**Powered ankle-foot prosthesis: product brief**

**Who needs it and why**
- Below-knee amputees of up to 100 kg tire early on a passive foot, which gives back less push than a natural ankle.
- They need a motorised ankle and foot that drives the toes down at push-off.
- Clinics will fit about 60 a year.

**What it must do**
- Peak ankle torque: 150 N m. All day: at least 50 N m.
- Driven speed of at least 130 degrees per second.
- Driven range from at least 5 degrees toes up to 40 degrees toes down, counted from a level sole.
- Carry 1,100 N on the heel or the ball of the foot.
- Tell its controller the ankle's angle and torque.
- If power fails, the foot must not swing loose, and the wearer must still be able to stand and walk.

**Size and mass**
- At most 1.65 kg with the cosmetic foot shell, without the battery.
- At most 320 mm from the sole to the mounting face.
- At most 100 mm wide above the shoe.
- Foot size 28, for ordinary shoes.

**What it connects to**
- Leg side: a standard four-hole pyramid adapter, with M6 screws on a 36 mm square.
- Supply: a 48 V lithium pack worn on the socket, 54.6 V when full. One lead brings power, a stop loop and data.

**Environment**
- Streets and homes. Thrown grit and splashes must not reach the main electronics. Immersion is not required.

**Cost**
- Parts and making: under €6,000 each at this volume.
- Tooling: under €5,000 in all.
- Processes and suppliers are open.

The designer's answer:

**What the ankle has to carry**

The ball of the foot lies about 139 mm ahead of the ankle, so 1,100 N there gives 1,100 × 0.139 = 153 N m. The torque target is therefore the wearer's own load in late stance, and the whole chain from motor to keel must carry it on every hard step.

Sizes are laid out with the toes 45° down. From there the foot goes 55° up and 1° down, which is 10° above level to 46° below.

**Fitting 150 N m into 100 mm of width**

| Question | Taken | Alternative | Why it loses |
|---|---|---|---|
| Where the motor goes | in line with a screw, in the shank | motor and reducer on the ankle axis | the ankle is 70 mm over its cheeks and the motor 29 long: 99 mm before any reducer |
| | | motor beside the screw, with a belt | side by side, a 55 housing and a 31 pushrod need 86 mm, and the cheeks leave 59; in front of the screw, the motor would take the main board's room |
| Screw | planetary roller screw, 7 × 2 | ball screw of 2 mm lead | a 2 mm lead leaves room only for balls under 2 mm, which carry far less than rollers |
| Motor to foot | through a spring | rigid link | every heel strike goes straight into the screw, and torque cannot be read from stretch |
| Shank | two milled halves | one piece | the drive, which is in one piece with its trunnions, could not be laid in between the bearings |

The drive hangs on trunnions 136.5 mm above and 37 behind the ankle. Its pushrod pulls a rocker on the ankle axis. The rocker pulls a coil spring pinned to the front of the foot frame.

**Choosing the rocker's arm**

The motor gives 0.58 N m all day, 1.6 N m peak and 3,800 rpm. The pushrod's arm is 49.5 mm. Its true lever is shortest at the toes-up stop, 37.5 mm, where the ratio is 2π × 37.5 / 2 = 118.

- Peak there: 1.6 × 118 × 0.88 = 166 N m, which the driver limits to 150.
- All day there: 0.58 × 118 × 0.88 = 60 N m.
- Slowest speed, on the full 49.5 lever: 3,800 × 6 / 155.5 = 147°/s.

A 40 mm arm would give only 139 N m at the stop. A 60 mm arm would fall to 121°/s. The stroke is 45 mm.

Thrust is 150 / 0.0375 = 4.0 kN, against these ratings:

| Part | Load | Rating |
|---|---|---|
| Roller screw | 4.0 kN | 9 kN dynamic, 11 static |
| Angular contact pair | 4.0 kN | 5.35 kN dynamic, 7.9 static |
| Each trunnion bearing | 2.0 kN | 2.8 kN |
| Each ankle bearing | (4.0 + 1.1) / 2 = 2.6 kN | 4 kN |

**A spring that fits between the cheeks**

The spring acts on a 40 mm arm. At 150 N m its lever is 39.6 mm, so it pulls 3.8 kN. The foot frame leaves 36 mm between its cheeks.

With a mean diameter of 27, 8 mm wire makes a coil 35 across. Its shear stress is 8 × 1.50 × 27 × 3,780 / (π × 8³) = 760 MPa. Wire of 6 mm would see about 1,630 MPa, and wire of 10 would be 37 across and not fit. The wire is chrome-silicon, shot-peened and preset.

The coil screws onto grooved anchors and is bedded in epoxy, so it both pulls and pushes. Between the anchors 3.2 turns stay free, at about 635 N/mm, so 150 N m winds the rocker up by about 9°. A 6 mm pin in curved slots of the foot frame stops the wind-up at 12° one way and 8° the other.

**Standing on it without power**

Three switches short the motor windings whenever the bridge is off, so the ankle yields slowly and does not swing loose. At the end of travel, horns on the rocker meet an 8 mm hardened dowel 25.5 mm from the axis. At 150 N m it takes 150 / 0.0255 = 5.9 kN. Together with the ground's push, that puts about 2.8 kN on each ankle bearing, still under its 4 kN. Posts on both shank halves hold the dowel, and a 3.5 mm gusset ties each post and its bearing seat to the front wall.

**Reading angle and torque**

One magnetic encoder reads the screw's upper end and another reads the ankle shaft. Worked through the linkage, their difference gives the spring's stretch, and so the torque. The ankle encoder sits in a box on the outside of the far cheek, clear of the spring.

**Pieces, materials and processes**

Sixty a year and €5,000 of tooling rule out moulds and dies. Everything made here is milled, turned, wound, printed, etched or cut from sheet. The keel and foot shell are bought in size 28, since laminate and foam would need moulds.

| Pieces | Material | Process | What it asks of the shape |
|---|---|---|---|
| Shank halves, top plate, rocker, foot frame | 7075-T6 | milling | inside corners rounded to a cutter |
| Drive housing, pushrod, spring anchors | 7075-T6 | turning, then milling | round bodies with flats |
| Bearing clamp | 7075-T6 | milling | flat plate with posts |
| Rotor hub, ankle shaft, caps | 7075-T6 | turning | thread reliefs on the caps |
| Drive cover; ankle spacers | 6061-T6 | turning, the cover also milled | round bodies; both carry little load |
| Link pins | stainless 420 | turning, hardening, grinding | head and clip groove |
| Magnet nut | stainless 303 | turning | hexagon bar with a turned nose; hardly magnetic, so the encoder's field passes |
| Coil | spring steel | winding | constant pitch |
| Hood, spout, guard, encoder box and floor | PA12 | printing | even thin walls |
| Panes | PC, 1 mm | laser cutting | flat |
| Boards | FR4 | etching, placing, coating | two patterns |

Bought: motor, roller screw, bearings, bushes, dowels, magnets, connectors, keel, shell and screws.

**Electronics in the shank**

The 36 × 86 mm main board lies along the far cheek. Its capacitors are rated at 63 V, and the brake switches close above 58 V, so a full pack at 54.6 V trips nothing. Clear panes close the cheek windows, and a printed guard closes the rear and foot of the board's room.

No cable crosses the ankle. Supply and rotor encoder leads cross beside the trunnion, where the drive swings only about 5°. The motor leads leave the drive's foot through a spout and make a loop into the shank.

**Assembly and service**

1. Build the drive: stator, thrust bearings, screw with pushrod, hub and cover, lock nut, bearing clamp, encoder, hood, spout.
2. Screw the coil onto its anchors and pin it to the rocker. Set both into the foot frame, then fit shaft, wind-up pin, forefoot pin and keel.
3. Pin the pushrod to the rocker.
4. Fit dowels, board and guard in the far half. Lay in drive and foot, fit their far caps, plug in the drive's leads, and close with the near half.
5. Fit the near caps, top plate and encoder box. Slide on the shell and zero the encoders.

Two tie screws, four plate screws and the two near caps release the near half, once the silicone along the guard is cut. The shell comes off without opening anything else.

**Check against the brief**

| Target | Verdict |
|---|---|
| 150 N m peak | to be tested: motor, screw and bearings are within their ratings, but the coil's life is open, and the life of screw and bearings and the milled parts' fatigue strength must be worked out |
| 50 N m all day | to be tested: the motor's rating gives 60 on the shortest lever, but its heating in this housing is open, and so is the board's once its vent is sealed |
| 130°/s | met at 48 V: 147 at the slowest point; if speed falls with voltage, 130 needs 48 × 130 / 146.6 = 42.6 V, so the buyer must say how low the pack runs |
| 5° up, 40° down | met with the spring at rest: 10 and 46; under load the foot sits up to 9° further toes up at 150 N m, which leaves 46 − 9 = 37 down: is 40 needed at full torque? |
| 1,100 N on heel or ball | to be tested; the heel leaf is the doubtful one |
| Angle and torque known | to be tested: the two encoders give both, but their accuracy is open |
| Safe without power | to be tested: there are stops at both ends, but the damping is open; a failure at push-off leaves the toes down, and a device to lift them for the next step must be worked out |
| 1.65 kg | **missed**: about 1.90 kg |
| 320 mm height | met: 159 + 127.5 = 287 to the mounting face |
| 100 mm width | met as modelled: 90.5 over encoder box screws and trunnion cap; whether larger bearings and the gaiter fit into the other 9.5 must be checked |
| Size 28 | met by the bought keel and shell, 72 + 207 = 279 mm long and 91 wide |
| Four M6 on 36 mm | met: four such threads through the 12.5 mm top plate |
| 48 V pack, one lead | met: one socket with two power and four signal pins |
| Grit and splashes | **missed**: the motor-lead opening also vents the board's room, so splashes can enter, as they can by the guard's 2 mm drain, which needs a membrane; a rubber boot must seal the opening round the leads and still give way to their sleeve, which swings about 6 mm into it, and a spray test follow |
| €6,000 each, €5,000 tooling | not costed: quotes must settle it before release; served by tool-free processes and the stock keel and shell |

Trade-offs, and what must change before release:

- Most of the mass lies in the drive, the coil, the foot frame and a shank stiff enough for the stop. Shedding 0.25 kg there would cost torque or stiffness, so I ask the buyer: is 1.90 kg, plus what the changes above and below add, acceptable?
- The coil has little fatigue margin at 150 N m, so first coils need a life test.
- A stumble with twice the wearer's weight on the ball gives about 270 N m. That would overload the ankle bearings, and short of the stop the trunnion bearings too, and may mark the shank, so all need inspection afterwards. A wearer can't be left to find that damage: the ankle bearings need a static rating above 2.8 × 270 / 150 = 5.0 kN each, the trunnion bearings one above 2.0 × 270 / 150 = 3.6 kN, and the shank and the rest of the drive must be worked out for the same stumble, at some cost in mass and width.
- The board would run hot if the peak current flowed steadily, so a temperature sensor beside its bridge must make the driver cut the current in time; so far only the motor's winding has one. The limit must still be found by test.
- The linkage is open to dirt. It is also open to fingers while it pulls with 4 kN, so a gaiter too firm for a finger to press in must close it from shank and drive down to the foot shell. Whether one that firm still folds through the foot's 56 + 12 + 8 = 76°, wind-up included, must be tried.
- The supply socket stands about 24 mm above the mounting face, behind the leg tube.

**Not ready for a stumble or a child's finger**

The model that follows has none of the changes against stumbles, crushed fingers, splashes, a hot board and toes left down by a power failure yet. They hold up its release, and so do the sums, quotes and tests still open above, among them the test that sets the board's heat limit; the mass, the pack's lowest voltage and the angle needed at full torque wait for the buyer's answers.

design.py (build123d, millimetres) builds the pieces and their assembly, and ends with product, the parts list, where each made piece names the folder of its shop programs. Its other words: bodies: what moves as one, the first standing still; joins: how the copies of a body hold; joints: a tree, each at 0 in the pose drawn; after: joints that move first; holds_by: the pair that keeps a setting, or hand, or load; flexible: thin and springy; stops: copies that meet at the end of a range; loops: pins that close a linkage; couples: gears, screws, belts and cables; springs: their two ends; cables: drawn only; order: each copy with the way it comes from, and how far; show: about six seconds of the product at work; stands: false if it is held, hung or bolted down; mounted: what a wall, door or bench holds; carries: the load of its use; yearly: how many are made in a year; spec: the ratings, loads, sizes and flows of such a product; turn: leaves its place by turning; drives: what moves each axis; unit: two parts of one bought reducer or screw. Part 1 of 3:

FILE: design.py
"""Powered ankle-foot prosthesis: a roller-screw drive turns a rocker, which pulls the foot through a coil spring."""

import functools
import math
from bisect import bisect
from itertools import accumulate

from build123d import *


# ---- Linkage. Side sizes are (forward, up) from the ankle axis.
ANKLE_HEIGHT = 222.8
TOES_DOWN = 45  # the sole's slope in this pose
FRAME_PITCH = 63  # the slope of the foot frame's base in this pose
TRUNNION = (-37, 136.5)
PUSH_ARM, PUSH_ANGLE = 49.5, 165.5
SPRING_ARM, SPRING_ANGLE = 40, 230
FOREFOOT = (123.5, -27.5)  # along and above the foot frame's base
TOES_UP_TRAVEL, TOES_DOWN_TRAVEL = 55, 1  # the rocker's turn from this pose to each of its stops
WIND_UP, WIND_BACK = 12, 8  # the rocker's turn in the foot to the overload stops, stretching and squeezing the spring


def polar(radius, angle):
    return radius * math.cos(math.radians(angle)), radius * math.sin(math.radians(angle))


def turned(point, angle):
    c, s = polar(1, angle)
    return point[0] * c - point[1] * s, point[0] * s + point[1] * c


PUSH_PIN = polar(PUSH_ARM, PUSH_ANGLE)
SPRING_PIN = polar(SPRING_ARM, SPRING_ANGLE)
FOREFOOT_PIN = turned(FOREFOOT, -FRAME_PITCH)
DRIVE_LENGTH = math.dist(TRUNNION, PUSH_PIN)
DRIVE_LEAN = math.degrees(math.asin((TRUNNION[0] - PUSH_PIN[0]) / DRIVE_LENGTH))
SPRING_LENGTH = math.dist(SPRING_PIN, FOREFOOT_PIN)
SPRING_SLOPE = math.degrees(math.acos((FOREFOOT_PIN[0] - SPRING_PIN[0]) / SPRING_LENGTH))

# ---- Standard parts
PITCH = {2: 0.4, 2.5: 0.45, 3: 0.5, 4: 0.7, 5: 0.8, 6: 1}
CLEARANCE = {2: 2.4, 2.5: 2.9, 3: 3.4, 4: 4.5, 5: 5.5}
CAP_HEAD = {2: (3.8, 1.5), 2.5: (4.5, 2), 3: (5.5, 2.5), 4: (7, 3)}  # ISO 4762: head, key
BUTTON_HEAD = {2.5: (4.7, 1.4, 1.5), 3: (5.7, 1.65, 2), 5: (9.5, 2.75, 3)}  # ISO 7380: head, height, key
ANKLE_BEARING = (20, 42, 8)  # 16004-2RS: bore, outside, width
TRUNNION_BEARING = (15, 32, 8)  # 16002-2RS
THRUST_BEARING = (10, 26, 8)  # 7000 A, angular contact, back to back
RING_WALL = 2.5
EYE_BUSH = (8, 10, 12)
ROCKER_BUSH = (20, 23, 11.5)
BUSH_FLANGE, BUSH_WALL = 30, 1.5
MAGNET = (12, 2)
WASHER = (5.3, 15, 1)  # ISO 7093
PLAY = 0.03  # off a shaft that slides or runs in its hole
PRESS = 0.02  # off a hole that takes a bought bearing, bush or dowel tight
LEAD_IN, PANEL_PLAY = 0.3, 0.3
NIP = 0.3  # a journal ends so far inside its bearing, so that its cap clamps the inner ring
SMALL_CORNER = 2.6
THREAD_RELIEF, THREAD_DEPTH = 1.5, 0.7  # the relief's width, and its depth in pitches

# ---- Shank halves. Levels are from the middle plane outward. Corners are (x, y) or (x, y, radius).
SHANK_TOP = 146.5
SHANK_INNER, SHANK_WEB, SHANK_FACE = 29.5, 32.5, 35
SHANK_FRONT = [(58, SHANK_TOP), (58, 141.5, 6), (41.5, 110, 30), (43, 88, 120), (37.5, 33, 50), (28, 11, 25), (25, -4)]
SHANK_REAR = [(-22, 12), (-11, 27, 25), (-8.5, 77, 55), (-19, 101, 30), (-42, 119), (-34, 150), (-26.5, 155), (-16, SHANK_TOP, 15)]
SHANK_WINDOW = [(2, 92, 3.5), (3.5, 68, 60), (15.5, 33, 4.5), (30, 68, 60), (32, 92, 3.5)]
SHANK_TAPER = (95, 35)  # the face falls to the web between these heights
REAR_CREASE = [(6, 165), (-1.5, 119, 40), (-22, 81)]
REAR_FACET, FRONT_BEVEL, FRONT_EDGE = 11, 8.5, 30
ANKLE_BOSS, ANKLE_PAD, ANKLE_INNER, ANKLE_FACE = 27, 23, 26, SHANK_FACE
ANKLE_CONE = (26, 34.5)  # its radius at the ankle's face and at the cheek's inner face
TRUNNION_BOSS, TRUNNION_INNER, TRUNNION_FACE, BOSS_CHAMFER = 22, 28.5, 37.5, 1
BEARING_LIP = 2  # the shoulder behind each outer ring
FRONT_WALL, WALL_FOOT, SHANK_CORNER = 1.5, 35.5, 4.2
SHANK_POCKET = [(5, 145), (5, 130), (0, 126), (-1.5, 118), (-14, 95), (33.5, 95), (34, 112), (45, 131), (45, 145)]
TRUNNION_RIM, TRUNNION_RELIEF, RELIEF_CUTTER = 18.5, (100, 235), 20  # the boss is thinned behind its face between these angles
RELIEF_FLOOR, POCKET_FLOOR, STANDOFF_PAD = 33.5, 33.8, 3
TIES, TIE_BOSS, TIE_SCREW, TIE_BORE, TIE_SEAT = [(43, 123), (33.5, 40)], 4.4, (3, 12), 6, 6
TIE_TAP, PLATE_TAP = 7.5, 8.5  # depths of thread
SHANK_DOWEL, SHANK_DOWEL_AT = (4, 16), (47, 128.5)
BLOCK_LEVEL, BLOCK_WIDTH, BLOCK_DEPTH = 20, 9, 13  # bosses for the top plate's screws
STOP_ARM, STOP_ANGLE, STOP_DOWEL = 25.5, 70, (8, 50)
STOP_POST_SIZE, STOP_POST_END = (15, 11), 16.8  # long the way the rocker pushes
STOP_POST = polar(STOP_ARM, STOP_ANGLE)
STOP_GUSSET = [(0, 0), (ANKLE_PAD, 0), (37, 36), (34, 36), STOP_POST]  # it ties the stop post and the bearing's seat to the front wall

# ---- Top plate, with the four-hole face of prosthetic pyramid adapters: M6 on a 36 square
PLATE_X, PLATE_SIZE, PLATE_CORNER = 25, (66, 68, 12.5), 4
ADAPTER_SQUARE, ADAPTER_THREAD = 36, 6
PLATE_SCREWS, PLATE_SCREW, PLATE_BORE, PLATE_SEAT = (50, 49), (4, 12), 8, 5
PLATE_POCKET, PLATE_SKIN, PLATE_BOSS = (62.5, 63), 1.5, 10.5
PLATE_SPIGOT, SPIGOT_X = (3, 3, 1.5), 22.7
PLATE_BEAK, BEAK_CORNER = 11, 1.5
BEAK_RIB = 3  # the beak is hollow between a rib at each side
PLATE_SEAM, PLATE_FLUTES, FLUTE = (1, 0.6), (-21, -7, 7, 21), (3, 1.2)

# ---- Drive. Heights are along the screw, from the trunnion axis.
HOUSING_D, HOUSING_SHOULDER, HOUSING_SEAM = 55, -8.5, -42
BRIDGE, BRIDGE_TOP, BRIDGE_FOOT = [(15, 4, 20), (8, TRUNNION_FACE - TRUNNION_BEARING[2])], 8.5, -8.2  # a quarter of the block that carries the trunnions
MOTOR_D, MOTOR_STACK, MOTOR_ENDS, MOTOR_GAP_D, MOTOR_GAP, MOTOR_BORE, MOTOR_RIM = 48, 21, 4, 34, 0.6, 28, 1.6
MOTOR_TOP, MOTOR_CEILING, WINDING_ROOM = -16.5, -11.5, 46.4
MOTOR_FOOT = MOTOR_TOP - MOTOR_STACK
ROTOR_ENDS, GLUE_GAP = 1, 0.05
THRUST_FOOT, THRUST_HOLE = -9.5, 20
THRUST_TOP = THRUST_FOOT + 2 * THRUST_BEARING[2]
TRUNNION_END, TRUNNION_THREAD, TRUNNION_FLOOR = TRUNNION_FACE - NIP, (12, 1, 8), 15.5
TRUNNION_HEAD, TRUNNION_SLOT, SLOT_ANGLE = (20, 1.6), (1.5, 1), 60
COVER_FOOT, COVER_CHAMFER, COVER_ROOM, COVER_FLOOR, COVER_SPIGOT = -58, 4, 45, 2, 2
COVER_WALL, COVER_LAND, COVER_STEP, COVER_POCKET = 1.4, 3.5, -44, -54  # the wall is thin between the lands of its screws
COVER_SCREW, COVER_CIRCLE, COVER_SCREWS, COVER_START, COVER_SEAT, SCALLOP = (2, 8), 25.75, 6, 18, 3.5, 4.5
COVER_TAP, COVER_HOLE, SCALLOP_RUN = COVER_SCREW[1] - COVER_SEAT + 1, 2.2, 6
COVER_PLUG, COVER_PLUG_Z = (4, 4), -46.5
NUT_WAY, NUT_WAY_WALL = 20, 1  # the nut draws back into the cover's tube and the rotor's hub, which shut the motor off from it
LEAD_SLOT, LEAD_SLOT_X, LEAD_BUNDLE = (14, 9), 17, 7  # the motor's plugs pass through it
SPOUT, SPOUT_SLOPE, SPOUT_X, SPOUT_FLANGE, SPOUT_SCREWS = (10.5, 8, 13), 45, 18.5, (12.5, 27, 2), 22
SPOUT_SLIT, SLEEVE, SLEEVE_WALL = 2.6, (7, 17), 1
CLAMP_THICK, CLAMP_END, CLAMP_PLAY, CLAMP_SCREWS, CLAMP_SCREW = 2, 23, 0.05, (15, 27.4), (2.5, 8)
CLAMP_TOP, CLAMP_TAP = BRIDGE_TOP + CLAMP_THICK, CLAMP_SCREW[1] - CLAMP_THICK + 1
HOOD_SIDE, HOOD_TOP, HOOD_WALL, HOOD_SCREWS = 18, 25, 1.5, 20.5
HOOD_EAVE = (20.5, 22)  # its reach and width: the leads leave downward under it
HOOD_SLOPE = [(HOOD_EAVE[0], 13), (15, 21), (4, HOOD_TOP)]
TIP_ROOM = (2.4, 1)
SUPPLY_X, SUPPLY_NECK, SUPPLY_SEAT = -5.5, 18, 35
SUPPLY_SOCKET, SUPPLY_THREAD, SUPPLY_PANEL, SUPPLY_NUT = (16, 11), (12, 1, 6), 2.5, (15, 2.5)
CLAMP_FOOT = THRUST_TOP - 0.03  # faced to the fitted pair of bearings, so that the screws nip their outer rings
HUB_NOSE, HUB_NECK, HUB_LAND, HUB_COLLAR, HUB_SEAT = (14, 0.8), 18, 3, (30, 1), -19.5
HUB_SCREW, HUB_SCREW_Z = (3, 4), -13
NUT_FLATS, NUT_HEIGHT, NUT_NOSE, NUT_SEAT = 15, 7, 1, 1.5
MAGNET_TOP = THRUST_TOP + NUT_HEIGHT - NUT_SEAT + MAGNET[1]

# ---- Roller screw and pushrod
SCREW_D, SCREW_LEAD, SCREW_TIP, SCREW_RUN_OUT, SCREW_END = 7, 2, -117, -32, 11.5
JOURNAL_THREAD, SCREW_FLAT, SCREW_COLLAR = (10, 1), 4.5, (13, 2)
SCREW_KEY = (5, 5)  # a hexagon socket, by which the screw is held while its lock nut is tightened
ROD_TOP, ROD_D, ROD_TAPER, ROD_EYE, ROD_CHAMFER = -68, 31, -104.5, 8, 0.5
ROLLER_NUT = (19, 31)
ROLLER_FLANGE, ROLLER_PILOT, ROLLER_SCREWS, ROLLER_SCREW = (30, 4), 1.5, (24, 7), (3, 10)
ROD_BORE, ROD_BORE_FLOOR, ROD_TAP = 11, -118.5, 7.5
ROD_FLUTE, ROD_FLUTE_AT = (48, 32, 11), (23, -100.5)  # a flute in its front and its rear edge
TONGUE, TONGUE_PLAY = 14, 0.4

# ---- Rocker and link pins
ROCKER_HALF, ROCKER_BOSS, ROCKER_HUB_HALF, ROCKER_HUB = 10.7, 12, 16.3, 14
PUSH_LOBE, SPRING_LOBE = 8.5, 9
ROCKER_CORE, HORN, HORN_TIP, HORN_WIDTH, STOP_SLOT = 13.5, 26.5, 29.4, 26, 8.4  # the horns meet the stop dowel at each end of travel
HORN_PAD, HORN_PAD_ANGLE = 11, 11  # each horn is as wide as the hub, on a pad that lies so far behind the dowel
WIND_PIN, WIND_ARM, WIND_ANGLE, WIND_SLOT, WIND_BOSS = (6, 45), 19, 195, 6.2, 5
WIND_PIN_AT = polar(WIND_ARM, WIND_ANGLE)
PIN_D, PIN_HEAD, PUSH_PIN_HEAD, PIN_HEAD_HEIGHT, PIN_CENTRE, PIN_ROOT = 8, 12, 10, 1.5, 3, 0.5
PIN_LEAD = 0.6  # the eyes' chamfer clears the radius under a pin's head
PIN_BORE, PIN_FLOOR, DRILL_POINT = 4, -2.5, 0.18
CLIP, CLIP_GROOVE, CLIP_FLOAT, CLIP_END = (6, 12, 0.7), 0.8, 0.3, 1.6  # DIN 6799: groove, outside, thickness

# ---- Series spring: chrome-silicon wire, shot-peened and preset. Each anchor holds one turn.
WIRE, COIL_MEAN, COIL_PITCH, COIL_TURNS = 8, 27, 10.6, 6
COIL_START = (SPRING_LENGTH - COIL_TURNS * COIL_PITCH) / 2
ANCHOR_EYE, ANCHOR_D, ANCHOR_SHOULDER, ANCHOR_FLATS, ANCHOR_END = 9, 26, 20, 12, 37
ANCHOR_BORE, ANCHOR_FLOOR, ANCHOR_CHAMFER = 13, 14, 1.5
ANCHOR_WELL, ANCHOR_WELL_FLOOR = 10, 7.5  # it lightens the tongue
ANCHOR_RECESS, ANCHOR_RECESS_END = 15.5, 25  # the wall is thick only where the wire leaves
GROOVE_ANGLE, GROOVE_PLAY, GROOVE_END = 60, 0.3, 21.5  # the groove has room for a coil's scatter, and ends just behind the wire
GROOVE_FLOOR_ANGLE = 120  # two flatter flanks follow the wire into the root
GROOVE_BED = 0.18  # the epoxy on the flank that the wire pulls on

# ---- Foot frame. Corners are along and above its base, from the ankle axis.
FRAME_BASE, FRAME_FLOOR = -71, -63
FRAME_HALF, FRAME_INNER, FRAME_TIP_HALF, FRAME_TIP = 21.5, 18, 15, 9
FRAME_HUB, HUB_HALF = 17, 23.5
FRAME_HEEL = [(-30.5, -67, 3), (-30.5, FRAME_BASE), (83, FRAME_BASE, 15)]
FRAME_RAIL = [(77, -45, 60), (37.5, -48.5, 22)]
FRAME_WINDOW, WINDOW_BEVEL = [(-8, -26, 4.5), (-13.5, -59, 6), (22, -54.5, 6), (11, -23.5, 4.5)], 1
FRAME_NARROWS, FRAME_FORK = (102, 116), [(100, FRAME_INNER, 10), (113, 13, SHANK_CORNER)]
LEDGE, LEDGE_TOP, LEDGE_INNER = (-4, 14, 74), -27, 16.5  # the cheeks are thicker where the push-off bends them most
COIL_WAY, COIL_WAY_FLOOR = [(22, LEDGE_INNER), (29, FRAME_INNER, 20), (55, FRAME_INNER)], -44.5  # the ledges give way to the stretched coil
NOSE_WEB, NOSE_WEB_TOP = 104.5, -43  # it ties the cheeks where they bend in toward the tip
RIB_WIDTH, RIB_CORNER, FLANGE_INNER = 10, 9.5, 11  # of the floor there stay a flange on each cheek and a rib at each row of bolts
KEEL_BOLT_AT, KEEL_BOLT = -25.5, (5, 12)
SHAFT_BORE, SHAFT_THREAD, SHAFT_FLAT, SHAFT_FLAT_WIDTH, SHAFT_SCREW = 16, (17, 1, 8), 9.4, 4, (3, 6)
SHAFT_NIP = 0.05  # each cap springs the cheeks in by so much and seats on the shaft, which leaves the rocker its float
SHAFT_END = ANKLE_FACE - SHAFT_NIP
CAP_HEAD_SIZE, CAP_KEY, CAP_PINS = (25, 1.5), 4.1, (2.5, 20)
CAP_STUB, CAP_WALL = 6.5, 2  # five turns of fine thread, as on a bearing's lock nut
SPACER_WALL = 2.5

# ---- Keel and shell. Sizes are along and above the level sole, from the ankle axis.
KEEL_WIDTH, KEEL_HEEL, KEEL_TOE, KEEL_TAIL = 42, -33, 184, 4
KEEL_THICK, KEEL_TAPERS, BALL_THICK, TOE_THICK = 6, (-15, 20, 90), 3.7, 2.5  # thickest under the frame's front edge
BALL, BALL_SEAT, TOE_TOP = (131, 148), -121.5, -105
LEAF_BOLTS, LEAF_BOLT, HEEL_THICK, HEEL_TIP = (51, 17), (5, 20), 4.5, 3
HEEL_BEND, HEEL_KNEE, HEEL_END, HEEL_SEAT = 11, -42, -61, -115  # the heel leaf bears on the toe leaf for 25 behind its bolts
SHELL_WALL, SHELL_MID = 4, -105
SHELL_ROWS = [  # along, right side, left side, sole, top, fullness above and below
    (-72, -6, 6, -108, -97, (2, 2)), (-69.5, -16, 16, -114, -82, (2.2, 2.3)), (-64, -24, 24, -119, -63, (2.6, 2.6)),
    (-55, -30, 30, -121.5, -46, (3, 3)), (-40, -34, 34, -123.5, -36, (3.2, 3.2)), (-18, -35, 35, -123.5, -36, (3.2, 3.2)),
    (5, -35, 35, -122, -38, (3, 3.2)), (35, -36, 35, -120, -44, (2.8, 3.2)), (60, -39, 37, -121.5, -55, (2.5, 3.2)),
    (85, -42, 40, -125, -68, (2.3, 3.4)), (112, -45, 44, -127.5, -79, (2.2, 3.6)), (138, -45, 46, -127.5, -81.5, (2.2, 3.6)),
    (155, -42, 45, -124, -83.5, (2.2, 3.4)), (172, -37, 43, -118, -87, (2.3, 3.2)), (188, -28, 40, -115, -91, (2.4, 3)),
    (200, -13, 35, -112.5, -95, (2.3, 2.5)), (205, 0, 29, -110, -98, (2, 2)), (207, 11, 22, -107.5, -102.5, (2, 2)),
]
SHELL_RIM = [(-75, -58), (-63, -60.5, 6), (-50, -69, 20), (-12, -69.5, 15), (0, -73.5, 20), (55, -78.5, 60), (100, -74, 40), (125, -72)]
SHELL_NOTCH = [(60, 22.5), (86, 22.5, 10), (100, 16.5, 10), (108, 16.5, 5)]  # for the frame's nose
HEEL_PAD = [(-80, -130), (-28, -130), (-44, -107), (-80, -95)]  # solid foam, in which the leaves' ends have their pockets
TOE_PAD = [(115, -130), (123, BALL_SEAT), (138, BALL_SEAT), (142, -112), (142, -70), (210, -70), (210, -130)]
KEEL_PLAY, HEEL_CATCH = 0.2, (5, 2)  # the catch's reach over the heel leaf, and its lip

# ---- Electronics
BOARD_THICK, BOARD_CORNER, MAIN_HOLE, ENCODER_HOLE, CAPACITOR_HOLE = 1.6, 2, 2.2, 2.4, 0.9
MAIN_BOARD, MAIN_AT, MAIN_HOLES, STANDOFF = (36, 86), (13.5, 91), [(-15, -38), (-15, 38), (15, 38), (15, 12)], (2, 10, 3, 4)
CAPACITOR, CAPACITORS_AT, CAPACITOR_LEADS = (12.5, 45), [(-4.5, -20.5), (10, -20.5)], (5, 0.6)
SUPPLY_PLUG, MOTOR_PLUG, HALL_PLUG = (-14, 28), (-14, 14), (-14.3, -4)  # sockets on the main board
SUPPLY_PITCH, MOTOR_PITCH = 5, 3.5  # XT30 and MR30 plugs, 15 A steady and 30 A peak
LINK_PLUG, ROTOR_PLUG, ANKLE_PLUG, ENCODER_PLUG = (-6.5, 39), (5, 39), (2, -28), 4.5
ENCODER_BOARD, ENCODER_HOLES, ENCODER_GAP, ENCODER_POST, POST_TAP = (16, 30), 25, 2.2, 4.5, 5
BOX_FRONT, BOX_WALL, BOX_DEPTH, BOX_CORNER, BOX_HOLE = 38, 1.2, 15, 3, 27
BOX_SCREW, BOX_CIRCLE, BOX_ANGLES, BOX_POST = (2.5, 20), 24.7, (100, 220, 340), 4.6
BOX_COLLAR, PLUG_HEIGHT = (3.5, 18.5), 1.5
SENSOR_THREAD, SENSOR_NUT, PLUG_NOSE = (8, 1, 8), (10.2, 2), 5.5
PLUG_BODY, PLUG_ELBOW, PLUG_BOOT = (13, 9.5), (57.5, 10), (132, 31, 5, 10)

# ---- Covers of the main board: a clear pane behind each window, and a guard across the shank's rear and foot
PANE_THICK, PANE_LAP = 1, 5  # each lies flush in a seat of its cheek
GUARD_X, GUARD_KNEE, GUARD_WALL, GUARD_RIM = -7.5, 45, 0.8, 2.7
GUARD_DRAIN, SLEEVE_WAY, SLEEVE_WAY_AT = 2, (20, 15), 68
PANE_GROMMET, GUARD_GROMMET = (8, 5, 12, 1.8), (10, 7, 14, 2)  # hole, bore, flange and its thickness
PANE_GROMMET_AT, GUARD_GROMMET_AT = (MAIN_AT[0] + ANKLE_PLUG[0], MAIN_AT[1] + ANKLE_PLUG[1]), 136.5

UP = (Align.CENTER, Align.CENTER, Align.MIN)
DOWN = (Align.CENTER, Align.CENTER, Align.MAX)


# ---- Helpers
def outline(corners):
    """A polygon whose corners are rounded where they carry a radius."""
    with BuildSketch() as sketch:
        Polygon(*[c[:2] for c in corners], align=None)
        for x, y, *radius in corners:
            if radius:
                fillet(sketch.vertices().sort_by_distance((x, y, 0))[0], radius[0])
    return sketch.sketch


def mirrored(corners):
    """An outline that is symmetric about x, from the corners of its upper side, left to right."""
    return outline([(c[0], -c[1], *c[2:]) for c in corners] + corners[::-1])


def blended(sketch, radius):
    """The sketch with its inside corners filled to a cutter's radius."""
    with BuildSketch() as filled:
        add(sketch)
        offset(amount=radius)
        offset(amount=-radius)
    return filled.sketch


def pin_slot(arm, first, last, pin, width):
    """A slot about the ankle axis, in which a pin runs free and stops at those angles."""
    slack = math.degrees((width - pin) / 2 / arm)
    with BuildSketch() as slot:
        SlotArc(Edge.make_circle(arm, start_angle=first + slack, end_angle=last - slack), width)
    return slot.sketch


def grid(dx, dy):
    return [(i * dx / 2, j * dy / 2) for i in (-1, 1) for j in (-1, 1)]


def moved(corners, dx):
    return [(c[0] + dx, *c[1:]) for c in corners]


def touching(point, centre, radius, side):
    """Where a line from the point touches the circle: side 1 leaves the circle on its left."""
    way = math.degrees(math.atan2(point[1] - centre[1], point[0] - centre[0]))
    x, y = polar(radius, way + side * math.degrees(math.acos(radius / math.dist(point, centre))))
    return centre[0] + x, centre[1] + y


def section_of(corners):
    """A half section, (radius, height), ready to revolve about Z."""
    return Plane.XZ * outline(corners)


def drilled(d, depth):
    Cylinder(d / 2, depth, align=DOWN, mode=Mode.SUBTRACT)


def seat(d, depth, lead=LEAD_IN):
    """A hole that takes a pin, bush or bearing, with a lead-in."""
    drilled(d, depth)
    Cone(d / 2 - lead, d / 2 + lead, 2 * lead, align=DOWN, mode=Mode.SUBTRACT)


def eye_lead(d):
    return PIN_LEAD if d == PIN_D else LEAD_IN


def eye(d, half, plane=Plane.XY):
    """A seat right through, with a lead-in at each face."""
    with Locations(*[plane * Rot(turn, 0, 0) * Pos(0, 0, half) for turn in (0, 180)]):
        seat(d, 2 * half, eye_lead(d))


def tap_drill(d, pitch):
    return round(d - pitch, 2 if d < 3 else 1)


def tapped(d, depth, pitch=None, past=2):
    """A blind tapped hole, drilled so many pitches deeper than its thread."""
    pitch = pitch or PITCH[d]
    drilled(d, depth)
    drilled(tap_drill(d, pitch), depth + past * pitch)


def tube(bore, outside, length, edge=0.0):
    with BuildPart() as part:
        Cylinder(outside / 2, length, align=UP)
        Cylinder(bore / 2, length, align=UP, mode=Mode.SUBTRACT)
        if edge:
            chamfer(part.edges().filter_by(GeomType.CIRCLE), edge)
    return part.part


def cross_section(x, y0, y1, z0, z1, powers, mid):
    """A rounded outline across X, widest at height mid; a power of 2 is an ellipse, 3 is fuller."""
    y, half, edges = (y0 + y1) / 2, (y1 - y0) / 2, []
    for high, power in zip((z1 - mid, z0 - mid), powers):
        turns = [k * math.pi / 400 for k in range(401)]
        rise = [abs(math.sin(t)) ** (2 / power) if 0 < k < 400 else 0 for k, t in enumerate(turns)]
        fine = [Vector(x, y + half * math.copysign(abs(math.cos(t)) ** (2 / power), math.cos(t)), mid + high * r) for t, r in zip(turns, rise)]
        run = [0, *accumulate((b - a).length for a, b in zip(fine, fine[1:]))]
        spots = [(bisect(run, s := run[-1] * k / 12) - 1, s) for k in range(1, 12)]
        points = [fine[0], *(fine[i] + (fine[i + 1] - fine[i]) * ((s - run[i]) / (run[i + 1] - run[i])) for i, s in spots), fine[-1]]
        ways = [Vector(0, 0, math.copysign(run[-1] / 12, way * high)) for way in (1, -1)]
        edges.append(Edge.make_spline(points, ways, parameters=list(range(13)), scale=False))
    return Wire(edges)


def evened(rows, count=36):
    """Rows at even steps, on curves that pass through the given ones without overshooting."""
    flat = [(*r[:5], *r[5]) for r in rows]
    steps = [math.hypot(b[0] - a[0], max(abs(v - u) for u, v in zip(a[1:5], b[1:5]))) for a, b in zip(flat, flat[1:])]
    rates = [[(v - u) / h for u, v in zip(a, b)] for a, b, h in zip(flat, flat[1:], steps)]
    slopes = [rates[0], *([2 * p * q / (p + q) if p * q > 0 else 0 for p, q in zip(a, b)] for a, b in zip(rates, rates[1:])), rates[-1]]
    out = []
    for i in range(count):
        s, k = i * sum(steps) / (count - 1), 0
        while k < len(steps) - 1 and s > steps[k]:
            s, k = s - steps[k], k + 1
        t, h = s / steps[k], steps[k]
        r = [(1 + 2 * t) * (1 - t) ** 2 * a + t * (1 - t) ** 2 * h * p + t * t * (3 - 2 * t) * b + t * t * (t - 1) * h * q for a, b, p, q in zip(flat[k], flat[k + 1], slopes[k], slopes[k + 1])]
        out.append((*r[:5], (r[5], r[6])))
    return out


def hollowed(rows, wall):
    """The rows of the room inside a wall of that thickness."""
    inner = []
    for before, row, after in zip(rows, rows[1:], rows[2:]):
        slope = [(after[i] - before[i]) / (after[0] - before[0]) for i in range(1, 5)]
        sides = [row[i + 1] + wall * math.hypot(1, slope[i]) * (-1) ** i for i in range(4)]
        if sides[2] < SHELL_MID - 1 < SHELL_MID + 1 < sides[3]:
            inner.append((row[0], *sides, row[5]))
    return inner


# ---- Shank
def shank_profile():
    with BuildSketch() as profile:
        add(outline(SHANK_FRONT[::-1] + SHANK_REAR[::-1]))
        Circle(ANKLE_BOSS)
        with Locations(TRUNNION):
            Circle(TRUNNION_BOSS)
    return blended(profile.sketch, 6)


def front_wall_profile(blocks):
    """The front wall with its bosses; with blocks, also the boss of the top plate's front screw."""
    with BuildSketch() as wall:
        add(outline(SHANK_FRONT + moved(SHANK_FRONT, -FRONT_WALL)[::-1][:-2] + [(SHANK_FRONT[1][0] - FRONT_WALL, SHANK_FRONT[1][1], 4.5), (SHANK_FRONT[0][0] - FRONT_WALL, SHANK_TOP)]))
        with Locations((0, WALL_FOOT)):
            Rectangle(200, 200, align=(Align.CENTER, Align.MAX), mode=Mode.SUBTRACT)
        with Locations(*TIES):
            Circle(TIE_BOSS)
        with Locations(SHANK_DOWEL_AT):
            Circle(SHANK_DOWEL[0] / 2 + 1.5)
        if blocks:
            x = PLATE_X + (PLATE_SCREWS[0] - BLOCK_WIDTH) / 2
            add(outline([(x, SHANK_TOP), (x, TIES[0][1]), (SHANK_FRONT[1][0] - 1, SHANK_FRONT[1][1] + 1), (SHANK_FRONT[0][0] - 1, SHANK_TOP)]))
    return blended(wall.sketch, SHANK_CORNER)


def standoff_spots():
    return [(MAIN_AT[0] + x, MAIN_AT[1] + y) for x, y in MAIN_HOLES]


def shank_pocket():
    with BuildSketch() as pocket:
        add(outline(SHANK_POCKET))
        with Locations(*standoff_spots()):
            Circle(STANDOFF_PAD, mode=Mode.SUBTRACT)
        with Locations(TIES[0]):
            Circle(TIE_BOSS + 2.5, mode=Mode.SUBTRACT)
        offset(amount=0.1 - SHANK_CORNER)
        offset(amount=SHANK_CORNER - 0.1)
    return pocket.sketch


def pane_outline(play=0.0):
    with BuildSketch() as pane:
        add(outline(SHANK_WINDOW))
        offset(amount=PANE_LAP + play)
    return pane.sketch


def trunnion_relief():
    first, last = TRUNNION_RELIEF
    with BuildSketch() as relief:
        with Locations(TRUNNION):
            SlotArc(Edge.make_circle(TRUNNION_RIM + RELIEF_CUTTER / 2, start_angle=first, end_angle=last), RELIEF_CUTTER)
    return relief.sketch


def stop_post():
    with BuildSketch() as post:
        with Locations(STOP_POST):
            SlotOverall(*STOP_POST_SIZE, rotation=STOP_ANGLE + 90)
    return post.sketch


def plate_screw_mouths():
    return [Plane((PLATE_X + i * PLATE_SCREWS[0] / 2, SHANK_TOP, PLATE_SCREWS[1] / 2), z_dir=(0, 1, 0)) for i in (-1, 1)]


def shank_bearings():
    return [((0, 0), ANKLE_FACE, ANKLE_BEARING), (TRUNNION, TRUNNION_FACE, TRUNNION_BEARING)]


def shank_dowels(fit):
    """Place, level of the mouth, diameter, fit and level of the floor. The stop dowel is a slip fit, captive between the halves."""
    return [(SHANK_DOWEL_AT, 0, SHANK_DOWEL[0], fit, SHANK_DOWEL[1] / 2 + 0.5), (STOP_POST, STOP_POST_END, STOP_DOWEL[0], PLAY, STOP_DOWEL[1] / 2 + 0.3)]


@functools.cache
def shank_cheek():
    """The sculpted face: a taper toward the ankle, a facet toward the trunnion, a bevel along the front and two bosses."""
    profile = shank_profile()
    with BuildPart() as ankle_boss:
        with Locations((0, 0, ANKLE_FACE)):
            Cone(*ANKLE_CONE[::-1], ANKLE_FACE - SHANK_INNER, align=DOWN)
        extrude(profile, ANKLE_FACE, mode=Mode.INTERSECT)
    with BuildPart() as trunnion_boss:
        with Locations((*TRUNNION, TRUNNION_FACE)):
            Cylinder(TRUNNION_BOSS, TRUNNION_FACE - SHANK_INNER, align=DOWN)
            Cylinder(TRUNNION_RIM, TRUNNION_FACE - TRUNNION_INNER, align=DOWN)
        chamfer(trunnion_boss.edges().sort_by(Axis.Z)[-1], BOSS_CHAMFER)
    with BuildPart() as cheek:
        extrude(Plane.XY.offset(SHANK_INNER) * profile, SHANK_FACE - SHANK_INNER)
        taper = [(SHANK_TAPER[0], SHANK_FACE), (SHANK_TAPER[0], 40), (-40, 40), (-40, SHANK_WEB), (SHANK_TAPER[1], SHANK_WEB)]
        extrude(Plane.YZ * outline(taper), 80, both=True, mode=Mode.SUBTRACT)
        facet = outline(moved(REAR_CREASE, -REAR_FACET) + [(-90, REAR_CREASE[-1][1]), (-90, REAR_CREASE[0][1])])
        extrude(Plane.XY.offset(SHANK_WEB) * facet, 20, dir=(REAR_FACET, 0, SHANK_FACE - SHANK_WEB), mode=Mode.SUBTRACT)
        rise = SHANK_FACE - FRONT_EDGE
        edge = [(SHANK_FRONT[0][0], SHANK_TOP + 5), *SHANK_FRONT[1:]]
        bevel = outline(moved(edge, FRONT_BEVEL / rise) + [(90, edge[-1][1]), (90, edge[0][1])])
        extrude(Plane.XY.offset(FRONT_EDGE - 1) * bevel, 15, dir=(-FRONT_BEVEL, 0, rise), mode=Mode.SUBTRACT)
        add([ankle_boss.part, trunnion_boss.part])
    return cheek.part


@functools.cache
def shank_half():
    """What both halves share: the middle plane at z = 0, the outer face up."""
    with BuildPart() as half:
        add(shank_cheek())
        # Inside: the front wall, the screw bosses, the ankle pad with its gusset, the stop post, the lightening pockets and the pane's seat
        extrude(front_wall_profile(False), BLOCK_LEVEL)
        with BuildSketch(Plane.XY.offset(BLOCK_LEVEL)):
            add(front_wall_profile(True))
            x = PLATE_X - (PLATE_SCREWS[0] + BLOCK_WIDTH) / 2
            add(outline([(x, SHANK_TOP), (x, SHANK_TOP - BLOCK_DEPTH, 3), (x + BLOCK_WIDTH, SHANK_TOP - BLOCK_DEPTH, 3), (x + BLOCK_WIDTH, SHANK_TOP)]))
        extrude(amount=SHANK_INNER - BLOCK_LEVEL)
        with BuildSketch() as pad:
            Circle(ANKLE_PAD)
            add([stop_post(), outline(STOP_GUSSET), front_wall_profile(False)])
        extrude(Plane.XY.offset(ANKLE_INNER) * blended(pad.sketch, SHANK_CORNER), SHANK_INNER - ANKLE_INNER)
        extrude(Plane.XY.offset(STOP_POST_END) * stop_post(), ANKLE_INNER - STOP_POST_END)
        for pocket, floor in ((shank_pocket(), POCKET_FLOOR), (trunnion_relief(), RELIEF_FLOOR)):
            extrude(Plane.XY.offset(SHANK_INNER) * pocket, floor - SHANK_INNER, mode=Mode.SUBTRACT)
        extrude(Plane.XY.offset(SHANK_INNER) * pane_outline(PANEL_PLAY), PANE_THICK, mode=Mode.SUBTRACT)
        extrude(Plane.XY.offset(ANKLE_INNER) * outline(SHANK_WINDOW), 15, mode=Mode.SUBTRACT)
        for centre, face, (_, outside, width) in shank_bearings():
            with Locations((*centre, face)):
                seat(outside - PRESS, width)
                drilled(outside - 2 * BEARING_LIP, width + 1)
        with Locations(*plate_screw_mouths()):
            tapped(PLATE_SCREW[0], PLATE_TAP)
    return half.part


def dowel_holes(fit):
    for at, mouth, d, over, floor in shank_dowels(fit):
        with Locations(Plane((*at, mouth), z_dir=(0, 0, -1))):
            seat(d + over, floor - mouth)


def make_near_shank_half():
    with BuildPart() as half:
        add(shank_half())
        dowel_holes(PLAY)
        with Locations(*[Plane((*tie, 0), z_dir=(0, 0, -1)) for tie in TIES]):
            tapped(TIE_SCREW[0], TIE_TAP)
    return half.part


def make_far_shank_half():
    with BuildPart() as half:
        add(shank_half())
        dowel_holes(-PRESS)
        with Locations(*[(*tie, SHANK_FACE) for tie in TIES]):
            drilled(TIE_BORE, SHANK_FACE - TIE_SEAT)
            drilled(CLEARANCE[TIE_SCREW[0]], SHANK_FACE)
        with Locations(*[(*spot, SHANK_FACE) for spot in standoff_spots()]):
            drilled(STANDOFF[0], SHANK_FACE - SHANK_INNER)
        with Locations(*[(*polar(BOX_CIRCLE, a), ANKLE_FACE) for a in BOX_ANGLES]):
            drilled(BOX_SCREW[0], ANKLE_FACE - ANKLE_INNER)
        mirror(about=Plane.XY, mode=Mode.REPLACE)
    return half.part


def plate_plan():
    length, width, _ = PLATE_SIZE
    side = [(-length / 2, width / 2, PLATE_CORNER), (length / 2 + PLATE_BEAK, width / 2, BEAK_CORNER)]
    with BuildSketch() as plan:
        add(mirrored(side))
        with Locations(*[(x, way * (width / 2 + FLUTE[0] - FLUTE[1])) for x in PLATE_FLUTES for way in (-1, 1)]):
            Circle(FLUTE[0], mode=Mode.SUBTRACT)
    return plan.sketch


def beak_pocket():
    length, width, _ = PLATE_SIZE
    return mirrored([(length / 2, width / 2 - BEAK_RIB, SHANK_CORNER), (length / 2 + 2 * PLATE_BEAK, width / 2 - BEAK_RIB, SHANK_CORNER)])


def make_top_plate():
    length, width, thick = PLATE_SIZE
    with BuildPart() as plate:
        extrude(plate_plan(), thick)
        slope = outline([(length / 2, 0), (length / 2 + thick, 0), (length / 2 + thick, thick)])  # under the beak
        extrude(Plane.XZ * slope, width / 2, both=True, mode=Mode.SUBTRACT)
        extrude(beak_pocket(), thick - PLATE_SKIN, dir=(0, 0, 1), mode=Mode.SUBTRACT)
        with Locations(*[(0, way * width / 2, thick / 2) for way in (-1, 1)]):
            Box(length + 2 * PLATE_BEAK, 2 * PLATE_SEAM[1], PLATE_SEAM[0], mode=Mode.SUBTRACT)
        with GridLocations(2 * SPIGOT_X, 2 * BLOCK_LEVEL - 0.1 - PLATE_SPIGOT[1], 2, 2):  # spigots between the halves' bosses
            Box(*PLATE_SPIGOT, align=DOWN)
        with BuildSketch():
            Rectangle(*PLATE_POCKET)
            for thread_at, corner in zip(grid(ADAPTER_SQUARE, ADAPTER_SQUARE), grid(*PLATE_POCKET)):
                SlotArc(Edge.make_line(thread_at, corner), PLATE_BOSS, mode=Mode.SUBTRACT)
            offset(amount=-SMALL_CORNER)
            offset(amount=SMALL_CORNER)
        extrude(amount=thick - PLATE_SKIN, mode=Mode.SUBTRACT)
        with Locations((0, 0, thick)):
            with GridLocations(ADAPTER_SQUARE, ADAPTER_SQUARE, 2, 2):
                drilled(ADAPTER_THREAD, thick)
            with GridLocations(*PLATE_SCREWS, 2, 2):
                drilled(PLATE_BORE, thick - PLATE_SEAT)
                drilled(CLEARANCE[PLATE_SCREW[0]], thick)
    return plate.part


# ---- Drive
def bridge_plan(end, inset=0.0, corner=(2,)):
    """The plan of the trunnion block, cut off at that distance to each side."""
    (x0, y0, radius), (x1, y1) = BRIDGE
    x = x0 + (x1 - x0) * (end - inset - y0) / (y1 - y0)
    quarter = [(x0 - inset, y0, radius), (x - inset, end - inset, *corner)]
    half = [(c[0], -c[1], *c[2:]) for c in quarter[::-1]] + quarter
    return outline(half + [(-c[0], -c[1], *c[2:]) for c in half])


def cover_screw_spots():
    return [polar(COVER_CIRCLE, COVER_START + k * 360 / COVER_SCREWS) for k in range(COVER_SCREWS)]


def trunnion_line():
    """A trunnion from its end to the block, on which the inner ring bears, as (radius, level)."""
    r = (TRUNNION_BEARING[0] - PLAY) / 2
    return [(r - 0.5, TRUNNION_END), (r, TRUNNION_END - 0.5), (r, BRIDGE[1][1])]


def make_drive_housing():
    """The motor's can, in one piece with its trunnions."""
    r, bore, side = HOUSING_D / 2, (MOTOR_D + GLUE_GAP) / 2, BRIDGE[1][1]
    with BuildPart() as housing:
        revolve(section_of([
            (0, MOTOR_CEILING), (WINDING_ROOM / 2, MOTOR_CEILING), (WINDING_ROOM / 2, MOTOR_TOP), (bore, MOTOR_TOP),
            (bore, HOUSING_SEAM + LEAD_IN), (bore + LEAD_IN, HOUSING_SEAM), (r - LEAD_IN, HOUSING_SEAM), (r, HOUSING_SEAM + LEAD_IN),
            (r, BRIDGE_FOOT), (TRUNNION_END, BRIDGE_FOOT), (TRUNNION_END, BRIDGE_TOP), (0, BRIDGE_TOP)]), Axis.Z)
        with BuildSketch(Plane.XY.offset(HOUSING_SHOULDER)):
            Circle(TRUNNION_FACE)
            add(bridge_plan(side, corner=()), mode=Mode.SUBTRACT)
        extrude(amount=BRIDGE_TOP - HOUSING_SHOULDER, mode=Mode.SUBTRACT)
        for way in (-1, 1):
            revolve(outline([(x, way * y) for x, y in [(0, side), (0, TRUNNION_END), *trunnion_line()]]), Axis.Y)
            with Locations(Plane((0, way * TRUNNION_END, 0), z_dir=(0, way, 0))):
                drilled(TRUNNION_THREAD[0], TRUNNION_THREAD[2])
                drilled(tap_drill(*TRUNNION_THREAD[:2]), TRUNNION_END - TRUNNION_FLOOR)
        with Locations((0, 0, BRIDGE_TOP)):
            seat(THRUST_BEARING[1], BRIDGE_TOP - THRUST_FOOT)
            drilled(THRUST_HOLE, BRIDGE_TOP - MOTOR_CEILING)
            with GridLocations(*CLAMP_SCREWS, 2, 2):
                tapped(CLAMP_SCREW[0], CLAMP_TAP)
            with GridLocations(0, 2 * HOOD_SCREWS, 1, 2):  # room for the hood screws' tips
                drilled(*TIP_ROOM)
        with Locations(*[Plane((*spot, HOUSING_SEAM), z_dir=(0, 0, -1)) for spot in cover_screw_spots()]):
            tapped(COVER_SCREW[0], COVER_TAP)
    return housing.part


def cover_pocket():
    r = HOUSING_D / 2 - COVER_WALL
    with BuildSketch() as pocket:
        Circle(r)
        with Locations(*cover_screw_spots(), (0, -COVER_CIRCLE + 1)):
            Circle(COVER_LAND, mode=Mode.SUBTRACT)
        offset(amount=-SMALL_CORNER)
        offset(amount=SMALL_CORNER)
    return pocket.sketch


def lead_slot():
    with BuildSketch() as slot:
        with Locations((LEAD_SLOT_X, 0)):
            SlotOverall(*LEAD_SLOT, rotation=90)
    return slot.sketch


def spout_screw_spots():
    return [(LEAD_SLOT_X, way * SPOUT_SCREWS / 2) for way in (-1, 1)]


def make_drive_cover():
    r, spigot, top = HOUSING_D / 2, MOTOR_D / 2, HOUSING_SEAM + COVER_SPIGOT
    floor, mouth, room = COVER_FOOT + COVER_FLOOR, WINDING_ROOM / 2, COVER_ROOM / 2
    with BuildPart() as cover:
        revolve(section_of([
            (NUT_WAY / 2 + LEAD_IN, COVER_FOOT), (r - COVER_CHAMFER, COVER_FOOT), (r, COVER_FOOT + COVER_CHAMFER), (r, HOUSING_SEAM - LEAD_IN),
            (r - LEAD_IN, HOUSING_SEAM), (spigot, HOUSING_SEAM), (spigot, top - LEAD_IN), (spigot - LEAD_IN, top), (mouth, top), (mouth, COVER_STEP),
            (room, COVER_STEP), (room, floor), (NUT_WAY / 2, floor), (NUT_WAY / 2, COVER_FOOT + LEAD_IN)]), Axis.Z)
        extrude(Plane.XY.offset(COVER_POCKET) * cover_pocket(), top - COVER_POCKET, dir=(0, 0, 1), mode=Mode.SUBTRACT)
        with Locations((0, 0, floor)):
            add(tube(NUT_WAY, NUT_WAY + 2 * NUT_WAY_WALL, top - floor))
        with BuildSketch(Plane.XY.offset(COVER_FOOT)):  # scallops for the screw heads
            with PolarLocations(COVER_CIRCLE + SCALLOP_RUN / 2, COVER_SCREWS, COVER_START):
                SlotCenterToCenter(SCALLOP_RUN, SCALLOP)
        extrude(amount=HOUSING_SEAM - COVER_SEAT - COVER_FOOT, mode=Mode.SUBTRACT)
        with Locations(*[(*spot, HOUSING_SEAM) for spot in cover_screw_spots()]):
            drilled(COVER_HOLE, COVER_SEAT)
        extrude(Plane.XY.offset(COVER_FOOT) * lead_slot(), COVER_FLOOR, mode=Mode.SUBTRACT)
        with Locations(*[(*spot, floor) for spot in spout_screw_spots()]):
            drilled(2, COVER_FLOOR)
        with Locations(Plane((0, -r, COVER_PLUG_Z), z_dir=(0, -1, 0))):  # inspection hole
            drilled(COVER_PLUG[0], 8)
    return cover.part


SPOUT_AXIS = Plane((SPOUT_X, 0, COVER_FOOT), z_dir=(polar(1, SPOUT_SLOPE)[0], 0, -polar(1, SPOUT_SLOPE)[1]))

def make_cable_spout():
    """Closes the cover's slot and leads the motor's wires out, forward and down. They are laid in through its slit."""
    (outside, bore, length), (long, wide, thick) = SPOUT, SPOUT_FLANGE
    with BuildPart() as spout:
        with BuildSketch(Plane.XY.offset(COVER_FOOT)):
            with Locations((LEAD_SLOT_X, 0)):
                RectangleRounded(long, wide, 5)
        extrude(amount=-thick)
        with Locations(SPOUT_AXIS):
            Cylinder(outside / 2, 2 * length)
            Cylinder(bore / 2, 2 * length, mode=Mode.SUBTRACT)
        split(bisect_by=Plane.XY.offset(COVER_FOOT), keep=Keep.BOTTOM)
        with Locations((LEAD_SLOT_X, 0, COVER_FOOT - 1)):  # the bush that lines the slot
            add(tube(LEAD_BUNDLE, LEAD_SLOT[1] - PANEL_PLAY, COVER_FLOOR + 1))
            Box(2 * length, SPOUT_SLIT, 2 * COVER_FLOOR + 3, align=(Align.MIN, Align.CENTER, Align.CENTER), mode=Mode.SUBTRACT)
        with Locations(Pos(SPOUT_X, 0, COVER_FOOT) * Rot(0, SPOUT_SLOPE, 0)):
            Box(length, SPOUT_SLIT, outside, align=(Align.MIN, Align.CENTER, Align.MIN), mode=Mode.SUBTRACT)
        with Locations(*[(*spot, COVER_FOOT) for spot in spout_screw_spots()]):
            drilled(CLEARANCE[2], thick)
    return spout.part


def make_bearing_clamp():
    top = MAGNET_TOP + ENCODER_GAP
    with BuildPart() as clamp:
        extrude(Plane.XY.offset(BRIDGE_TOP) * bridge_plan(CLAMP_END), CLAMP_THICK)
        with Locations((0, 0, CLAMP_FOOT)):
            Cylinder(THRUST_BEARING[1] / 2 - CLAMP_PLAY, BRIDGE_TOP - CLAMP_FOOT, align=UP)
        chamfer(clamp.edges().sort_by(Axis.Z)[0], LEAD_IN)
        with Locations((0, 0, top)):
            with GridLocations(0, ENCODER_HOLES, 1, 2):
                Cylinder(ENCODER_POST / 2, top - CLAMP_TOP, align=DOWN)
                tapped(2, POST_TAP)
            drilled(THRUST_HOLE, top - CLAMP_FOOT)
        with Locations((0, 0, CLAMP_TOP)):
            with GridLocations(*CLAMP_SCREWS, 2, 2):
                drilled(CLEARANCE[CLAMP_SCREW[0]], CLAMP_THICK)
            with GridLocations(0, 2 * HOOD_SCREWS, 1, 2):
                drilled(2, CLAMP_THICK)
    return clamp.part


def hood_body(inset):
    reach, width = HOOD_EAVE
    with BuildPart() as body:
        with BuildSketch(Plane.XY.offset(CLAMP_TOP)):
            add(bridge_plan(HOOD_SIDE, inset))
            with Locations((reach / 2, 0)):
                RectangleRounded(reach - 2 * inset, width - 2 * inset, 2.5 - inset)
        extrude(amount=HOOD_TOP - CLAMP_TOP)
        with BuildSketch(Plane.XZ):
            add(outline([(-reach, 0), (reach, 0), *HOOD_SLOPE, (-reach, HOOD_TOP)]))
            if inset:
                offset(amount=-inset)
        extrude(amount=HOOD_SIDE, both=True, mode=Mode.INTERSECT)
    return body.part


def make_drive_hood():
    with BuildPart() as hood:
        add(hood_body(0))
        with BuildSketch(Plane.XY.offset(CLAMP_TOP)):  # ears for its screws
            RectangleRounded(10, 2 * CLAMP_END, 2)
        extrude(amount=2)
        with Locations((SUPPLY_X, 0, SUPPLY_SEAT)):  # the neck that carries the supply socket
            Cylinder(SUPPLY_NECK / 2, SUPPLY_SEAT - HOOD_TOP + 1, align=DOWN)
        add(hood_body(HOOD_WALL), mode=Mode.SUBTRACT)
        with Locations((0, 0, CLAMP_TOP + 2)):
            with GridLocations(0, 2 * HOOD_SCREWS, 1, 2):
                drilled(CLEARANCE[2], 2)
        with Locations((SUPPLY_X, 0, SUPPLY_SEAT)):
            drilled(SUPPLY_THREAD[0] + PANEL_PLAY, SUPPLY_PANEL)
        with Locations((SUPPLY_X, 0, SUPPLY_SEAT - SUPPLY_PANEL)):
            drilled(SUPPLY_NUT[0] + PANEL_PLAY, SUPPLY_SEAT - HOOD_TOP)
    return hood.part


def make_rotor_hub():
    """A bell, clamped between the screw's collar and the thrust bearings."""
    bore, nose, neck, land = JOURNAL_THREAD[0] / 2, HUB_NOSE[0] / 2, HUB_NECK / 2, (MOTOR_BORE - GLUE_GAP) / 2
    low, high, step, waist = MOTOR_FOOT - ROTOR_ENDS, MOTOR_TOP + ROTOR_ENDS, THRUST_FOOT - HUB_NOSE[1], NUT_WAY / 2 + NUT_WAY_WALL
    with BuildPart() as hub:
        revolve(section_of([
            (bore, HUB_SEAT + LEAD_IN), (bore + LEAD_IN, HUB_SEAT), (NUT_WAY / 2, HUB_SEAT), (NUT_WAY / 2, low - HUB_COLLAR[1]),
            (HUB_COLLAR[0] / 2, low - HUB_COLLAR[1]), (HUB_COLLAR[0] / 2, low), (land, low), (land, low + HUB_LAND), (waist, low + HUB_LAND),
            (waist, high - HUB_LAND), (land, high - HUB_LAND), (land, high - LEAD_IN), (land - LEAD_IN, high), (neck, high), (neck, step), (nose, step),
            (nose, THRUST_FOOT), (bore, THRUST_FOOT)]), Axis.Z)
        with Locations(Plane((0, -neck, HUB_SCREW_Z), z_dir=(0, -1, 0))):
            drilled(HUB_SCREW[0], neck)
    return hub.part


def make_magnet_nut():
    """Locks the thrust bearings on the screw and carries the rotor encoder's magnet."""
    with BuildPart() as nut:
        with BuildSketch():
            RegularPolygon(NUT_FLATS / 2, 6, major_radius=False)
        extrude(amount=NUT_HEIGHT)
        with BuildSketch():  # it bears on the inner ring alone
            Circle(NUT_FLATS)
            Circle(HUB_NOSE[0] / 2, mode=Mode.SUBTRACT)
        extrude(amount=NUT_NOSE, mode=Mode.SUBTRACT)
        with Locations((0, 0, NUT_HEIGHT)):
            seat(MAGNET[0] + GLUE_GAP, NUT_SEAT)
            drilled(JOURNAL_THREAD[0], NUT_HEIGHT)
    return nut.part


def cap_section(size, screw):
    """A flat head on a stub of fine thread, which clamps a bearing's inner ring."""
    (head, thick), (thread, pitch, _) = size, screw
    root, relief = thread / 2 - THREAD_DEPTH * pitch, THREAD_RELIEF
    return section_of([
        (0, -CAP_STUB), (root, -CAP_STUB), (thread / 2, THREAD_DEPTH * pitch - CAP_STUB), (thread / 2, -relief), (root, -relief), (root, 0),
        (head / 2, 0), (head / 2, thick - 0.5), (head / 2 - 0.5, thick), (0, thick)])


def cap_hollow(screw):
    with Locations((0, 0, -THREAD_RELIEF)):
        drilled(screw[0] - 2 * CAP_WALL, CAP_STUB)


def make_trunnion_cap():
    head, thick = TRUNNION_HEAD
    with BuildPart() as cap:
        revolve(cap_section(TRUNNION_HEAD, TRUNNION_THREAD), Axis.Z)
        cap_hollow(TRUNNION_THREAD)
        with Locations((0, 0, thick)):
            Box(head, *TRUNNION_SLOT, align=DOWN, mode=Mode.SUBTRACT)
    return cap.part


def make_pushrod():
    pin, corner, r = (0, -DRIVE_LENGTH), (ROD_D / 2, ROD_TAPER), ROD_D / 2
    x, z = touching(corner, pin, ROD_EYE, -1)
    with BuildPart() as rod:
        with BuildSketch(Plane.XZ):
            Polygon((-ROD_D, ROD_TOP), (-ROD_D, ROD_TAPER), (-r, ROD_TAPER), (-x, z), (x, z), corner, (ROD_D, ROD_TAPER), (ROD_D, ROD_TOP), align=None)
            with Locations(pin):
                Circle(ROD_EYE)
        extrude(amount=TONGUE / 2, both=True)
        revolve(section_of([(0, ROD_TOP), (r - ROD_CHAMFER, ROD_TOP), (r, ROD_TOP - ROD_CHAMFER), (r, -140), (0, -140)]), Axis.Z, mode=Mode.INTERSECT)
        with BuildSketch(Plane.XZ):
            with Locations(*[(way * ROD_FLUTE_AT[0], ROD_FLUTE_AT[1]) for way in (-1, 1)]):
                SlotOverall(*ROD_FLUTE[:2], rotation=90)
        extrude(amount=ROD_FLUTE[2] / 2, both=True, mode=Mode.SUBTRACT)
        eye(EYE_BUSH[1] - PRESS, TONGUE / 2, Plane((0, 0, -DRIVE_LENGTH), z_dir=(0, 1, 0)))
        with Locations((0, 0, ROD_TOP)):
            seat(ROD_BORE, ROD_TOP - ROD_BORE_FLOOR)
            with GridLocations(*ROLLER_SCREWS, 2, 2):
                tapped(ROLLER_SCREW[0], ROD_TAP)
    return rod.part


# ---- Rocker, spring and pins
STOP_ENDS = (STOP_ANGLE - TOES_UP_TRAVEL, STOP_ANGLE + TOES_DOWN_TRAVEL)  # where the stop dowel lies at the ends of travel


def rocker_profile():
    first, last = STOP_ENDS
    half = math.degrees(STOP_DOWEL[0] / 2 / STOP_ARM)
    back, waist, belly, throat = polar(HORN, last + half + HORN_WIDTH), polar(22, 150), (-37.5, -12.5), polar(ROCKER_HUB + 0.5, 275)
    with BuildSketch() as profile:
        add(outline([
            (*polar(HORN, first - half - HORN_WIDTH), 2), polar(HORN_TIP, first), polar(HORN_TIP, last), (*back, 2), (*polar(19, 128), 8), (*waist, 12),
            touching(waist, PUSH_PIN, PUSH_LOBE, 1), touching(belly, PUSH_PIN, PUSH_LOBE, -1), (*belly, 40),
            touching(belly, SPRING_PIN, SPRING_LOBE, 1), touching(throat, SPRING_PIN, SPRING_LOBE, -1), throat, polar(ROCKER_HUB, 315)]))
        Circle(ROCKER_HUB + 1)
        with Locations(PUSH_PIN):
            Circle(PUSH_LOBE)
        with Locations(SPRING_PIN):
            Circle(SPRING_LOBE)
        add(pin_slot(STOP_ARM, first, last, STOP_DOWEL[0], STOP_SLOT), mode=Mode.SUBTRACT)
    return blended(profile.sketch, SHANK_CORNER)


def rocker_hub():
    """With a boss that carries the wind-up pin out to the foot frame's cheeks, and pads that carry the horns out to the stop posts."""
    with BuildSketch() as hub:
        Circle(ROCKER_HUB)
        SlotArc(Edge.make_line((0, 0), WIND_PIN_AT), 2 * WIND_BOSS)
        for angle in (STOP_ENDS[0] - HORN_PAD_ANGLE, STOP_ENDS[1] + HORN_PAD_ANGLE):
            SlotArc(Edge.make_line((0, 0), polar(HORN_TIP, angle)), HORN_PAD)
    with BuildSketch() as trimmed:
        add(blended(hub.sketch, 3))
        add(rocker_profile(), mode=Mode.INTERSECT)
    return trimmed.sketch


def rocker_eyes():
    return [
        ((0, 0), ROCKER_BUSH[1] - PRESS, ROCKER_HUB_HALF), (PUSH_PIN, PIN_D, ROCKER_HALF), (SPRING_PIN, PIN_D, ROCKER_BOSS),
        (WIND_PIN_AT, WIND_PIN[0] - PRESS, ROCKER_HUB_HALF)]


def make_rocker():
    with BuildPart() as rocker:
        extrude(rocker_profile(), ROCKER_HALF, both=True)
        extrude(rocker_hub(), ROCKER_HUB_HALF, both=True)
        with Locations(SPRING_PIN):
            Cylinder(SPRING_LOBE, 2 * ROCKER_BOSS)
        with BuildSketch():  # the fork for pushrod and spring
            Circle(2 * PUSH_ARM)
            Circle(ROCKER_CORE, mode=Mode.SUBTRACT)
        extrude(amount=(TONGUE + TONGUE_PLAY) / 2, both=True, mode=Mode.SUBTRACT)
        for at, d, half in rocker_eyes():
            eye(d, half, Plane.XY.shift_origin(at))
    return rocker.part


def coil_line(first, turns):
    """The wire's centre line, in an anchor's coordinates."""
    return Edge.make_helix(COIL_PITCH, turns * COIL_PITCH, COIL_MEAN / 2, center=(0, 0, COIL_START + first * COIL_PITCH))


def make_coil_spring():
    line = coil_line(0, COIL_TURNS)
    with BuildPart() as coil:
        with BuildSketch(Plane.XZ):
            with Locations((COIL_MEAN / 2, COIL_START)):
                Circle(WIRE / 2)
        sweep(path=line, is_frenet=True)
    return coil.part


GROOVE_ROOT = (COIL_MEAN - WIRE) / 2 - GROOVE_PLAY
GROOVE_TIP, GROOVE_FLOOR = (round(2 * (WIRE / 2 + GROOVE_PLAY) * math.tan(math.radians(45 - angle / 4)), 1) for angle in (GROOVE_ANGLE, GROOVE_FLOOR_ANGLE))
GROOVE_SLOPE, GROOVE_FLOOR_SLOPE = (math.tan(math.radians(angle / 2)) for angle in (GROOVE_ANGLE, GROOVE_FLOOR_ANGLE))
GROOVE_KNEE = (GROOVE_TIP - GROOVE_FLOOR) / 2 / (GROOVE_FLOOR_SLOPE - GROOVE_SLOPE)  # the flanks meet so far above the root
GROOVE_START = COIL_START - (GROOVE_PLAY - GROOVE_BED) / math.cos(math.radians(GROOVE_ANGLE / 2))
